Panel builders and site electricians need a cable gland that takes one round, unarmoured cable into an increased-safety (Ex e) enclosure in a gas or dust zone. It must keep water and dust out at the wall and at the cable, and hold the sheath. It is not asked to contain an explosion. The cable is also clamped to the structure close by.

The gland serves intrinsically safe circuits, so it must show light blue once fitted. It must insulate throughout, so that nobody has to earth it. Fitters want one unit with nothing to take apart first. It must keep dust out in the store, and open again with a spanner when a cable is changed. It is a middle-priced product: reliable sealing counts for more than the last saving.

| Subject | Target or limit |
|---|---|
| Volume | 100,000 a year |
| Cable | 17 to 28 mm, with no exchange of parts |
| Entry | M40 x 1.5, 12 mm long under the shoulder |
| Holes served | tapped; or plain, 40.2 to 40.5 mm, in walls up to 4 mm with a 5 mm locknut |
| Tools | 46 mm spanners; no more than 12.5 N·m needed |
| Height off the wall, ready for the cable | at most 60 mm |
| Mass | at most 70 g |
| Ingress | IP66; IP68 at 5 bar for 30 minutes |
| Pull on the cable | 85 N |
| Ambient | -40 to +70 °C, with the impact test done cold |
| Fire | glow wire at 750 °C |
| Standards | IEC 60079-0, -7 and -31; EN 62444 |
| Marking | certificate data legible on the gland |

**Design reasoning**

**1. What the brief really asks**

The hard demand is the cable range. One gland must close by 11 mm in diameter, then hold 5 bar of water. The spanner fixes 46 mm outside and the largest cable fixes 28 mm inside, so every wall has to share 18 mm of diameter. The load cases are 10 N·m on the nut, 11 N·m on the body, 5 bar from outside, and 85 N on the cable.

Insulation throughout rules out metal. So does mass: brass is about six times as dense as polyamide and would exceed 70 g even at half the wall.

**2. Closing 11 mm: fingers around a rubber sleeve**

One option is a rubber plug squeezed endwise. A 3 mm sleeve, 25.5 mm long, has 296 mm² of section. Filling the space from 34.4 mm down to a 17 mm cable takes 702 mm². The sleeve would have to shorten by 15 mm before it pressed at all. Both end openings must pass a 28 mm cable, so they leave gaps of over 5 mm around a thin one, and the rubber would escape there.

I therefore narrow the sleeve from outside with a ring of fingers, driven by a cone in the cap nut.

**3. Where the fingers are rooted**

Fingers moulded on the body would save a piece, but they would start at the top of the threaded neck. That leaves 10.5 mm of length, or 16 mm if all the spare height in the brief is used. Each tip moves in by about 6.9 mm. As a simple cantilever 1.4 mm thick, the strain is 1.5 × 1.4 × 6.9 / 16² = 5.7%. Glass-filled polyamide breaks at roughly 3 to 5%.

A separate cage stands down inside the neck and gets 21 mm fingers, which brings the strain to 3.3%. It can also be an unfilled polyamide, which yields instead of snapping.

**4. Sharing out the 18 mm**

| Layer | Diameter, mm |
|---|---|
| Relaxed sleeve bore | 28.4 |
| Sleeve outside, 3 mm wall | 34.4 |
| Cage ring outside | 37.2 |
| Socket in the body | 37.4 to 37.7 |
| Cap thread, 2 mm pitch | 43 |
| Nut over flats | 46 |

This leaves 1.4 to 1.6 mm of body under the thread root, and 1.3 to 1.5 mm of nut in the middle of each flat. Both are thin, to keep the finger and sleeve thickness; whether they survive the cold impact test is still open.

At friction 0.2, 10 N·m give about 1,000 N of thrust: 10 N·m over a thread arm of 5.1 mm plus a cone arm of 4.7 mm. The neck carries 1,000 N on about 175 mm², or 6 MPa. The thread's bursting force averages under 10 MPa in the nut's flats. Local bending comes on top.

**5. The cage and the cone**

- There are 16 fingers. Their slots taper from 1.2 mm at the root to 3 mm at the tip, so they all but shut when the tips have closed from 35 to about 21.5 mm.
- The heads are 2.8 mm thick and 40.4 mm across. They just pass the nut's thread crests at 40.8 mm.
- The cone runs from 40.8 to 29 mm over 6 mm of length. It meets the heads after 2.8 mm of the 12 mm stroke, with over four turns of thread engaged. Near the end, the mouth's edge rides up the heads' backs.
- Sixteen pointed teeth in the socket centre the cage and stop it turning. The nut drags it round with about 5 N·m, or 280 N at the teeth. Climbing their 37° flanks would take over 740 N.
- The thread's lead angle is 0.9°, so friction holds the nut where it is set.

**6. Two ways round the cable seal**

Water can pass the cap thread and the cage's slots, so the sleeve must also seal at its foot. The foot is 1.6 mm thick and sits over a 32 mm lip on the body. The cage's ring squeezes it to 1.2 mm, at any setting of the nut. The same squeeze holds cage and sleeve in place.

**7. The wall joint**

An O-ring of 2 mm section on the thread would bear only 0.75 mm from the edge of a 40.5 mm hole. A flat gasket, 46 mm outside and 2 mm thick, still covers 2.75 mm of wall there. An unbroken land, 46.5 mm across, backs it. On a 4 mm wall, 6 mm of thread remain for the 5 mm locknut.

**8. Materials and processes at 100,000 a year**

- **Body:** PA6-GF30 V0, injection moulded. Two slides form the hexagon, its pockets and the cap thread. A round core forms the bore, the entry thread and a land without a seam, and unscrews while the slides hold the hexagon. The pockets bring the wall down to about 2.5 mm at their round floors and open along the slides' pull.
- **Cap nut:** the same grade in light blue, injection moulded and parted at the rim. Its core unscrews. The flats have 0.5° of draft and the flutes run along the pull.
- **Clamp cage:** PA6 V0, injection moulded. A blade in the core forms each slot. The two slides meet in slots, which keeps seams off the fingers.
- **Cable seal:** EPDM of 60 Shore A, compression moulded. It is parted at the mouth's bevels, so no flash lies in the bore.
- **Wall gasket, dust disc and entry disc:** EPDM sheet of 80 Shore A and closed-cell foam, both cut on steel-rule dies.
- **Bought in:** sheet and moulding materials only. The locknut is the customer's.

**9. Assembly**

1. Set the body in a nest, drop in the cage and turn it until it sits on the teeth.
2. Press in the seal, foot first, until its step stands on the lip.
3. Push the dust disc 2.5 mm into the seal.
4. Run the nut on until 12 mm of neck show. The cone then stands clear of the fingers.
5. Stretch the gasket over the entry thread, up to the land.
6. Push the entry disc 4 mm into the bore. The other 4 mm stand out for the fitter's fingers.

**10. Check against the brief**

| Target | Verdict |
|---|---|
| 100,000 a year | the processes suit it, but the output isn't shown: cavities, cycle times and cost have to be worked out before release |
| Cable 17 to 28 mm | 28 mm passes a 28.4 mm bore: met. At 17 mm the fingers leave about 2.2 mm for a wall that narrowing thickens from 3 to over 3.5 mm, so the seal is squeezed by a third or more; tightness to be tested |
| Entry and holes | M40 x 1.5, 12 mm long; 12 - 2 (gasket) - 4 (wall) = 6 mm for the 5 mm locknut, and the gasket covers 2.75 mm around a 40.5 mm hole: met |
| 46 mm spanners, 12.5 N·m | size met; 10 and 11 N·m intended, strength to be tested |
| Height 60 mm | met: 54.5 mm with the gasket relaxed |
| Mass 70 g | met: 61 g |
| IP66, IP68 at 5 bar | to be tested. The lip's thin rim sees 0.5 × 15.6 / 1.04 = 7.5 MPa from the water, and the foot's squeeze on top |
| 85 N pull | to be tested; estimated at 95 to 155 N on a 17 mm cable |
| -40 to +70 °C, cold impact | to be tested |
| Glow wire | to be tested; V0 grades chosen |
| Insulating, light blue | every piece is plastic, rubber or foam, and the cap nut is light blue: met |
| One unit, dust closed, reopens | one unit: met. Dust: met at both ends. With a disc in the mouth only, the entry end would stay open until the gland is fitted. A second foam disc, 35.4 mm across, is squeezed by 1 mm in the 34.4 mm bore and closes that end; it costs one more piece, and the fitter has to pull it out. Reopening after a thin cable: to be tested |
| Ex and gland standards | to be tested |
| Marking | missed: no lettering yet; two pockets have a flat pad that could take some of it. The certificate data must be moulded into these pads and the flat ring around the nut's mouth; what fits there at a legible height has to be laid out |

**Trade-offs and open points**

- The nut's flats and the body's neck are the likeliest places to fail the cold impact test. If they break, they need a tougher grade, or thicker walls at the cost of the fingers or the sleeve.
- The fingers yield and keep a set. On middle-sized cables the nut's drag also twists them. If a 28 mm cable no longer passes after a thin one, the fingers must be made thinner.
- The sleeve may fold on a 17 mm cable, and its slack middle may be pressed in by deep water. Sealing then rests on the two end bands. Whether they hold 5 bar is unresolved; if not, the sleeve's wall or hardness must change.
- On the thinnest cable the nut reaches its stop before 10 N·m, so there is no reserve below 17 mm. Nor can it be retightened there as the rubber sets, so tightness and pull must also be tested after ageing.
- The grip does not replace the cable clamp nearby.
- Both foam discs are for storage only. An unused entry needs a certified plug.

design.py (build123d, millimetres) builds the pieces and their assembly, and ends with product, the parts list, where each made piece names the folder of its shop programs. Its other words: bodies: what moves as one, the first standing still; joins: how the copies of a body hold; joints: a tree, each at 0 in the pose drawn; loose: taken away before the rest moves; stops: copies that meet at the end of a range; followers: pushed along until they touch; order: each copy with the way it comes from, and how far; show: about six seconds of the product at work; stands: false if it is held, hung or bolted down; mounted: what a wall, door or bench holds; comes_out: pulls right out; part_of: the larger machine; limbs: a latch, tab or flap that bends as part of its piece; yearly: how many are made in a year; spec: the ratings, loads, sizes and flows of such a product; tools: tool points with their payload.

FILE: design.py
"""Ex e cable gland M40 x 1.5 for cables of 17 to 28 mm, as delivered: nut backed off, a foam disc in each end."""
from math import isclose, radians, tan

from build123d import *


# Each piece is built along z. On the body, z = 0 is the land that bears on the gasket.
FLATS, CORNERS = 46, 51  # both hexagons, ISO 272 spanner size 46
DRAFT, BLEND_R = 0.5, 0.5
SLOPE = tan(radians(DRAFT))

# Body
ENTRY_D, ENTRY_PITCH, ENTRY_L = 40, 1.5, 12  # M40 x 1.5, IEC 60423
LEAD_IN, LAND_D, LAND_H = 1, 46.5, 0.7  # the land is unbroken and backs the whole gasket
COLLAR_TOP, HEX_TOP, HEX_FALL = 2, 11, 0.1
POCKET_H, POCKET_Z, POCKET_FLOOR, PAD_W, PAD_TOP = 7.2, 6.3, 19.5, 15.5, 20
POCKET_W, SIDE_X = 18, 15
SIDE_Y, STEP_X, STEP_Y = 4.1, 23.2, 2.8  # the side pockets' stepped end wall
CAP_D, CAP_PITCH, THREAD_END = 43, 2, 0.6  # the nut's thread; the moulds form the threads, with round roots
RELIEF_D, RELIEF_L = 40, 2  # as deep as DIN 76 asks, so that the nut's crests clear it
CAP_TOP, SOCKET_D, SOCKET_MOUTH, LEDGE_Z = 30, 37.4, 37.7, 14.9  # the cage's socket leaves 1.5 mm under the thread's root
KEY_W, KEY_H = 6.2, 2.3  # a pointed tooth under each finger centres the cage and stops it turning
BORE_D, THROAT_D, THROAT_Z, THROAT_LEAD, BORE_CHAMFER = 34.4, 29, 13, 1.5, 0.6
LIP_D, LIP_TOP, BEVEL = 32, 19.5, 0.4  # the seal's foot goes over this lip; lip and socket have a lead-in

# Clamp cage: a piece of its own in tough, unfilled polyamide, since glass-filled fingers would snap on thin cables
CAGE_D, CAGE_L, RING_H = 37.2, 25, 4  # the ring squeezes the seal's foot onto the lip
FINGERS, FINGER_T, SLOT_ROOT, SLOT_TIP = 16, 1.4, 1.2, 3  # the tapered slots all but shut as the nut meets its stop
HEAD_D, HEAD_Z, HEAD_L, TIP_R = 40.4, 14, 6.5, 1  # the nut's cone bears on the heads' tips, then its mouth on their backs
FINGER_BEND = 20  # the tips close from 35 to 21.5 mm, which squeezes the seal by a third or more on a 17 mm cable

# Cap nut
NUT_L, NUT_HEX_L, NUT_CHAMFER, CORNER_R = 29.5, 21.5, 1.5, 7
FACE_D, DOME_R = 38.5, 11
MOUTH_D, MOUTH_L, MOUTH_R = 29, 4, 0.6
NUT_THREAD_L, CONE_D, CONE_Z = 19, 40.8, 19.5  # the clamping cone leads from the thread's crests to the mouth
FLUTES, FLUTE_PITCH, FLUTE_DEPTH, FLUTE_Z, BAND_PITCH = 8, 0.85, 0.2, 2.5, 14
STROKE = 12  # six turns, until the nut lands on the body's hexagon

# Soft pieces
SEAL_BORE, SEAL_L, SEAL_BEVEL = 28.4, 25.5, 0.8  # 60 Shore A
FOOT_BORE, FOOT_H = 31.2, 3  # its 1.6 mm wall is squeezed to 1.2 between the lip and the cage's ring
GASKET_D, GASKET_T = 46, 2  # 80 Shore A
GASKET_BORE = 39.5  # stretched over the entry thread
DISC_D, DISC_T, DISC_Z = 29.5, 8, 39.5  # it sticks in the seal, and passes the nut's mouth only when pushed
ENTRY_DISC_D, ENTRY_DISC_Z = 35.4, -16  # it sticks in the bore, and half of it stands out to be pulled

SEAL_D = CAGE_D - 2 * FINGER_T
CAGE_Z, SEAL_Z = LIP_TOP - RING_H, LIP_TOP - FOOT_H
CAGE_BACK = [(CAGE_D / 2, 0), (CAGE_D / 2 + HEAD_Z * SLOPE, HEAD_Z), (HEAD_D / 2, CAGE_L - HEAD_L), (HEAD_D / 2, CAGE_L - TIP_R)]
FINGER_PLACES = PolarLocations(0, FINGERS, 180 / FINGERS).locations
LYING = Pos(Z=CORNERS / 2) * Plane.YZ.location * Rot(Z=60)


def pockets():
    """One in each flat of the body. All six open along y, the way of the mould's slides; the middle ones have a flat pad."""
    with BuildPart() as cores:
        for y, x in ((SIDE_Y, CORNERS), (STEP_Y, STEP_X)):
            with BuildSketch(Plane.XZ.offset(y)), Locations((0, POCKET_Z)), GridLocations(x + SIDE_X, 0, 2, 1):
                Rectangle(x - SIDE_X + 2 * y * SLOPE, POCKET_H + 2 * y * SLOPE)
        with BuildSketch(Plane.XZ.offset(BORE_D / 2)), Locations((0, POCKET_Z)):
            Rectangle(POCKET_W, POCKET_H)
        extrude(amount=FLATS / 2, taper=-DRAFT)
        Cylinder(POCKET_FLOOR, 2 * HEX_TOP, mode=Mode.SUBTRACT)
        Box(PAD_W, 2 * PAD_TOP, 2 * HEX_TOP, mode=Mode.SUBTRACT)
        mirror(about=Plane.XZ)
    return cores.part


def keys(inner_d):
    """A ring of pointed teeth on z = 0, from this diameter into the socket's wall."""
    with BuildPart() as key:
        with BuildSketch(Plane.YZ):
            Polygon((-KEY_W / 2, 0), (KEY_W / 2, 0), (0, KEY_H), align=None)
        extrude(amount=SOCKET_MOUTH / 2)
        Cylinder(inner_d / 2, 2 * RING_H, mode=Mode.SUBTRACT)
    return [place * key.part for place in FINGER_PLACES]


def make_body():
    cores, teeth = pockets(), keys(SEAL_D)
    with BuildPart() as body:
        with BuildSketch(Plane.XZ) as section:
            Polygon(
                # Entry thread and the gasket's land
                (ENTRY_D / 2 - LEAD_IN, -ENTRY_L), (ENTRY_D / 2, LEAD_IN - ENTRY_L), (ENTRY_D / 2, 0),
                (LAND_D / 2, 0), (LAND_D / 2, LAND_H),
                # Collar, hexagon and cap thread
                (CORNERS / 2, LAND_H), (CORNERS / 2, HEX_TOP - HEX_FALL), (CAP_D / 2, HEX_TOP), (RELIEF_D / 2, HEX_TOP),
                (RELIEF_D / 2, HEX_TOP + RELIEF_L), (CAP_D / 2, HEX_TOP + RELIEF_L + THREAD_END),
                (CAP_D / 2, CAP_TOP - THREAD_END), (RELIEF_D / 2, CAP_TOP),
                # The cage's socket, the seal's lip, the throat with its lead-in, and the bore
                (SOCKET_MOUTH / 2 + BEVEL, CAP_TOP), (SOCKET_MOUTH / 2, CAP_TOP - BEVEL), (SOCKET_D / 2, LEDGE_Z),
                (LIP_D / 2, LEDGE_Z), (LIP_D / 2, LIP_TOP - LEAD_IN), (LIP_D / 2 - BEVEL, LIP_TOP),
                (THROAT_D / 2 + (LIP_TOP - THROAT_Z) * SLOPE, LIP_TOP), (THROAT_D / 2, THROAT_Z),
                (BORE_D / 2 - (ENTRY_L + THROAT_Z) * SLOPE, THROAT_Z - THROAT_LEAD),
                (BORE_D / 2, BORE_CHAMFER - ENTRY_L), (BORE_D / 2 + BORE_CHAMFER, -ENTRY_L), align=None)
            fillet([v for v in section.vertices() if isclose(v.X, RELIEF_D / 2) or isclose(v.Y, LEDGE_Z) and v.X < SEAL_D / 2], BLEND_R)
        revolve(axis=Axis.Z)
        # Spanner flats and their pockets
        with BuildSketch(Plane.XY.offset(COLLAR_TOP)):
            Circle(CORNERS)
            RegularPolygon(FLATS / 2, 6, major_radius=False, mode=Mode.SUBTRACT)
        extrude(amount=HEX_TOP, mode=Mode.SUBTRACT)
        add(cores, mode=Mode.SUBTRACT)
        # Keys for the cage
        with Locations((0, 0, LEDGE_Z)):
            add(teeth)
    return body.part


def make_clamp_cage():
    """A slotted collet. It seats on the flanks of its notches, so that the gate's scar under the ring stands clear."""
    notches = keys(LIP_D)
    with BuildPart() as slot:
        with BuildSketch(Plane.YZ):
            with BuildLine():
                root = CenterArc((0, RING_H + SLOT_ROOT / 2), SLOT_ROOT / 2, 180, 180)
                Polyline(root @ 0, (-SLOT_TIP / 2, CAGE_L), (SLOT_TIP / 2, CAGE_L), root @ 1)
            make_face()
        extrude(amount=HEAD_D)
    with BuildPart() as cage:
        with BuildSketch(Plane.XZ) as section:
            with BuildLine():
                wall = Polyline((HEAD_D / 2 - TIP_R, CAGE_L), (SEAL_D / 2 + CAGE_L * SLOPE, CAGE_L), (SEAL_D / 2, KEY_H),
                                (SEAL_D / 2 + KEY_H * SLOPE, 0), *CAGE_BACK)
                RadiusArc(wall @ 0, wall @ 1, TIP_R)
            make_face()
            fillet(section.vertices().group_by(Axis.Y)[-1].sort_by(Axis.X)[0], BLEND_R)
        revolve(axis=Axis.Z)
        with PolarLocations(0, FINGERS):
            add(slot.part, mode=Mode.SUBTRACT)
        with Locations((0, 0, LEDGE_Z - CAGE_Z)):
            add(notches, mode=Mode.SUBTRACT)
    return cage.part


def make_cap_nut():
    waist = FLATS / 2 - NUT_L * SLOPE
    with BuildPart() as flute:
        with BuildSketch(Plane.XY.offset(FLUTE_Z)):
            RegularPolygon(FLUTE_DEPTH, 4)
        extrude(amount=NUT_HEX_L - FLUTE_Z, taper=-DRAFT)
    with BuildPart() as nut:
        with BuildSketch() as hexagon:
            RegularPolygon(FLATS / 2, 6, major_radius=False)
            fillet(hexagon.vertices(), CORNER_R)
        extrude(amount=NUT_L, taper=DRAFT)
        # The corners' chamfer and the dome; inside, the mouth, the cone and the thread
        with BuildSketch(Plane.XZ) as section:
            with BuildLine():
                Polyline((FACE_D / 2, NUT_L), (MOUTH_D / 2 + MOUTH_L * SLOPE, NUT_L), (MOUTH_D / 2, NUT_L - MOUTH_L),
                         (CONE_D / 2, CONE_Z), (CAP_D / 2, NUT_THREAD_L), (CAP_D / 2, 0), (CORNERS / 2, 0),
                         (CORNERS / 2, NUT_HEX_L - NUT_CHAMFER), (waist, NUT_HEX_L))
                RadiusArc((FACE_D / 2, NUT_L), (waist, NUT_HEX_L), DOME_R)
            make_face()
            fillet(section.vertices().sort_by(Axis.X)[:2], MOUTH_R)
            fillet([v for v in section.vertices() if isclose(v.Y, NUT_THREAD_L)], BLEND_R)
        revolve(axis=Axis.Z, mode=Mode.INTERSECT)
        # Two bands of flutes on each flat
        with PolarLocations(FLATS / 2, 6, 30), GridLocations(0, BAND_PITCH, 1, 2), GridLocations(0, FLUTE_PITCH, 1, FLUTES):
            add(flute.part, mode=Mode.SUBTRACT)
    return nut.part


def make_cable_seal():
    """A plain sleeve of one wall, counterbored at its foot. Its mouth stands beyond the finger tips and keeps them off the cable."""
    with BuildPart() as seal:
        with BuildSketch(Plane.XZ) as section:
            Polygon((FOOT_BORE / 2, 0), (SEAL_D / 2, 0), (SEAL_D / 2, SEAL_L - SEAL_BEVEL), (SEAL_D / 2 - SEAL_BEVEL, SEAL_L),
                    (SEAL_BORE / 2 + SEAL_BEVEL, SEAL_L), (SEAL_BORE / 2, SEAL_L - SEAL_BEVEL), (SEAL_BORE / 2, FOOT_H),
                    (FOOT_BORE / 2, FOOT_H), align=None)
            fillet(section.vertices().group_by(Axis.Y)[0], BLEND_R)
        revolve(axis=Axis.Z)
    return seal.part


def make_wall_gasket():
    with BuildPart() as gasket:
        with BuildSketch():
            Circle(GASKET_D / 2)
            Circle(GASKET_BORE / 2, mode=Mode.SUBTRACT)
        extrude(amount=GASKET_T)
    return gasket.part


def make_dust_disc():
    with BuildPart() as disc:
        with BuildSketch():
            Circle(DISC_D / 2)
        extrude(amount=DISC_T)
    return disc.part


def make_entry_disc():
    with BuildPart() as disc:
        with BuildSketch():
            Circle(ENTRY_DISC_D / 2)
        extrude(amount=DISC_T)
    return disc.part


def limb(number, place):
    """A finger bends inward about its root."""
    box = LEAVES.sort_by_distance((place * Pos(HEAD_D / 2, 0, CAGE_L)).position)[0].bounding_box()
    root = Axis(((CAGE_D - FINGER_T) / 2, 0, CAGE_Z + box.min.Z), (0, -1, 0)).located(LYING * place)
    margin = Vector(0.005, 0.005, 0.005)
    return {"name": f"finger {number}", "of": "Clamp cage-1", "box": [box.min - margin, box.max + margin],
            "at": root.position, "axis": root.direction, "range": [0, FINGER_BEND]}


if __name__ == "__main__":
    assembly = Compound(children=[
        LYING * make_body(),  # Body-1
        LYING * Location((0, 0, HEX_TOP + STROKE)) * make_cap_nut(),  # Cap nut-1
        LYING * Location((0, 0, CAGE_Z)) * make_clamp_cage(),  # Clamp cage-1
        LYING * Location((0, 0, SEAL_Z)) * make_cable_seal(),  # Cable seal-1
        LYING * Location((0, 0, -GASKET_T)) * make_wall_gasket(),  # Wall gasket-1
        LYING * Location((0, 0, DISC_Z)) * make_dust_disc(),  # Dust disc-1
        LYING * Location((0, 0, ENTRY_DISC_Z)) * make_entry_disc(),  # Entry disc-1
    ])

BODY_THREADS = [{"male": True, "d": ENTRY_D, "pitch": ENTRY_PITCH, "from": [0, 0, 0], "to": [0, 0, -ENTRY_L]},
                {"male": True, "d": CAP_D, "pitch": CAP_PITCH, "from": [0, 0, HEX_TOP + RELIEF_L], "to": [0, 0, CAP_TOP]}]
# The nut's thread starts behind a plain lead-in, which clears the fillet at the body's hexagon
NUT_THREADS = [{"male": False, "d": CAP_D, "pitch": CAP_PITCH, "from": [0, 0, THREAD_END], "to": [0, 0, NUT_THREAD_L]}]
LEAVES = split(make_clamp_cage(), Plane.XY.offset(RING_H + BLEND_R)).solids()
LIMBS = [limb(*pair) for pair in enumerate(FINGER_PLACES, 1)]
SHUT = 360 * STROKE / CAP_PITCH
OFF = SHUT - 360 * (CAP_TOP - HEX_TOP) / CAP_PITCH  # the nut leaves its thread

product = {
    "name": "Ex e plastic cable gland M40 x 1.5",
    "yearly": 100000,
    "pieces": {
        "Body": {"folder": "body", "material": "PA6-GF30 V0", "finish": "black plastic", "threads": BODY_THREADS},
        "Cap nut": {"folder": "cap_nut", "material": "PA6-GF30 V0", "finish": "#2f93dc plastic", "threads": NUT_THREADS},
        "Clamp cage": {"folder": "clamp_cage", "material": "PA6 V0", "finish": "black plastic"},
        "Cable seal": {"folder": "cable_seal", "material": "rubber EPDM", "finish": "black rubber"},
        "Wall gasket": {"folder": "wall_gasket", "material": "rubber EPDM", "finish": "black rubber"},
        "Dust disc": {"folder": "dust_disc", "material": "foam", "finish": "#e6e850 plastic"},
        "Entry disc": {"folder": "entry_disc", "material": "foam", "finish": "#e6e850 plastic"},
    },
    "bodies": {"body": ["Body-1", "Clamp cage-1", "Cable seal-1", "Wall gasket-1", "Entry disc-1"],
               "nut": ["Cap nut-1"], "disc": ["Dust disc-1"]},
    # The seal's foot, squeezed between lip and ring, holds itself and the cage; the gasket holds by its own stretch
    "joins": [["Cable seal-1", "Body-1", "press"], ["Clamp cage-1", "Cable seal-1", "press"], ["Wall gasket-1", "Body-1", "press"],
              ["Entry disc-1", "Body-1", "press"]],  # the fitter pulls this disc out by hand
    "joints": [
        {"name": "unplug", "type": "slide", "on": "body", "moves": "disc", "at": [DISC_Z, 0, CORNERS / 2], "axis": [1, 0, 0],
         "range": [0, DISC_D], "loose": True},  # a finger pushes it out from behind, once the entry disc is out
        {"name": "tighten", "type": "screw", "on": "body", "moves": "nut", "at": [CAP_TOP, 0, CORNERS / 2], "axis": [-1, 0, 0],
         "pitch": CAP_PITCH, "range": [OFF, SHUT], "comes_out": True},  # the thread's lead of 0.9 degrees locks itself
    ],
    "stops": [{"joint": "tighten", "at": SHUT, "between": ["Cap nut-1", "Body-1"]}],
    "limbs": LIMBS,
    "followers": [{"joint": leaf["name"], "between": [leaf["name"], "Cap nut-1"], "toward": -1} for leaf in LIMBS],
    "order": [
        {"put": ["Body-1"]},
        {"put": ["Clamp cage-1"], "from": [1, 0, 0], "travel": 20},
        {"put": ["Cable seal-1"], "from": [1, 0, 0], "travel": 30},
        {"put": ["Dust disc-1"], "from": [1, 0, 0], "travel": 15},
        {"put": ["Cap nut-1"], "from": [1, 0, 0], "travel": 35},
        {"put": ["Wall gasket-1"], "from": [-1, 0, 0], "travel": 20},
        {"put": ["Entry disc-1"], "from": [-1, 0, 0], "travel": 15},
    ],
    "show": [{"move": {"unplug": DISC_D}, "seconds": 1}, {"move": {"tighten": SHUT - 360}, "seconds": 3},
             {"move": {"tighten": 0}, "seconds": 2}],
    "stands": False, "mounted": ["Body-1"], "part_of": "Ex e enclosure",
    "spec": {"mates": [["Body-1", "gland M40"]], "ip": 66, "size": [HEX_TOP + STROKE + NUT_L - ENTRY_DISC_Z, CORNERS, CORNERS],
             "grams": 61,
             "swap": {"pull": [1, 0, 0], "grip": "Body-1", "live": False, "tools": True},  # a spanner unscrews the body
             "loads": [{"joint": "tighten", "newton_metres": 10},
                       {"in": "Body-1", "bar": 5}]},
}
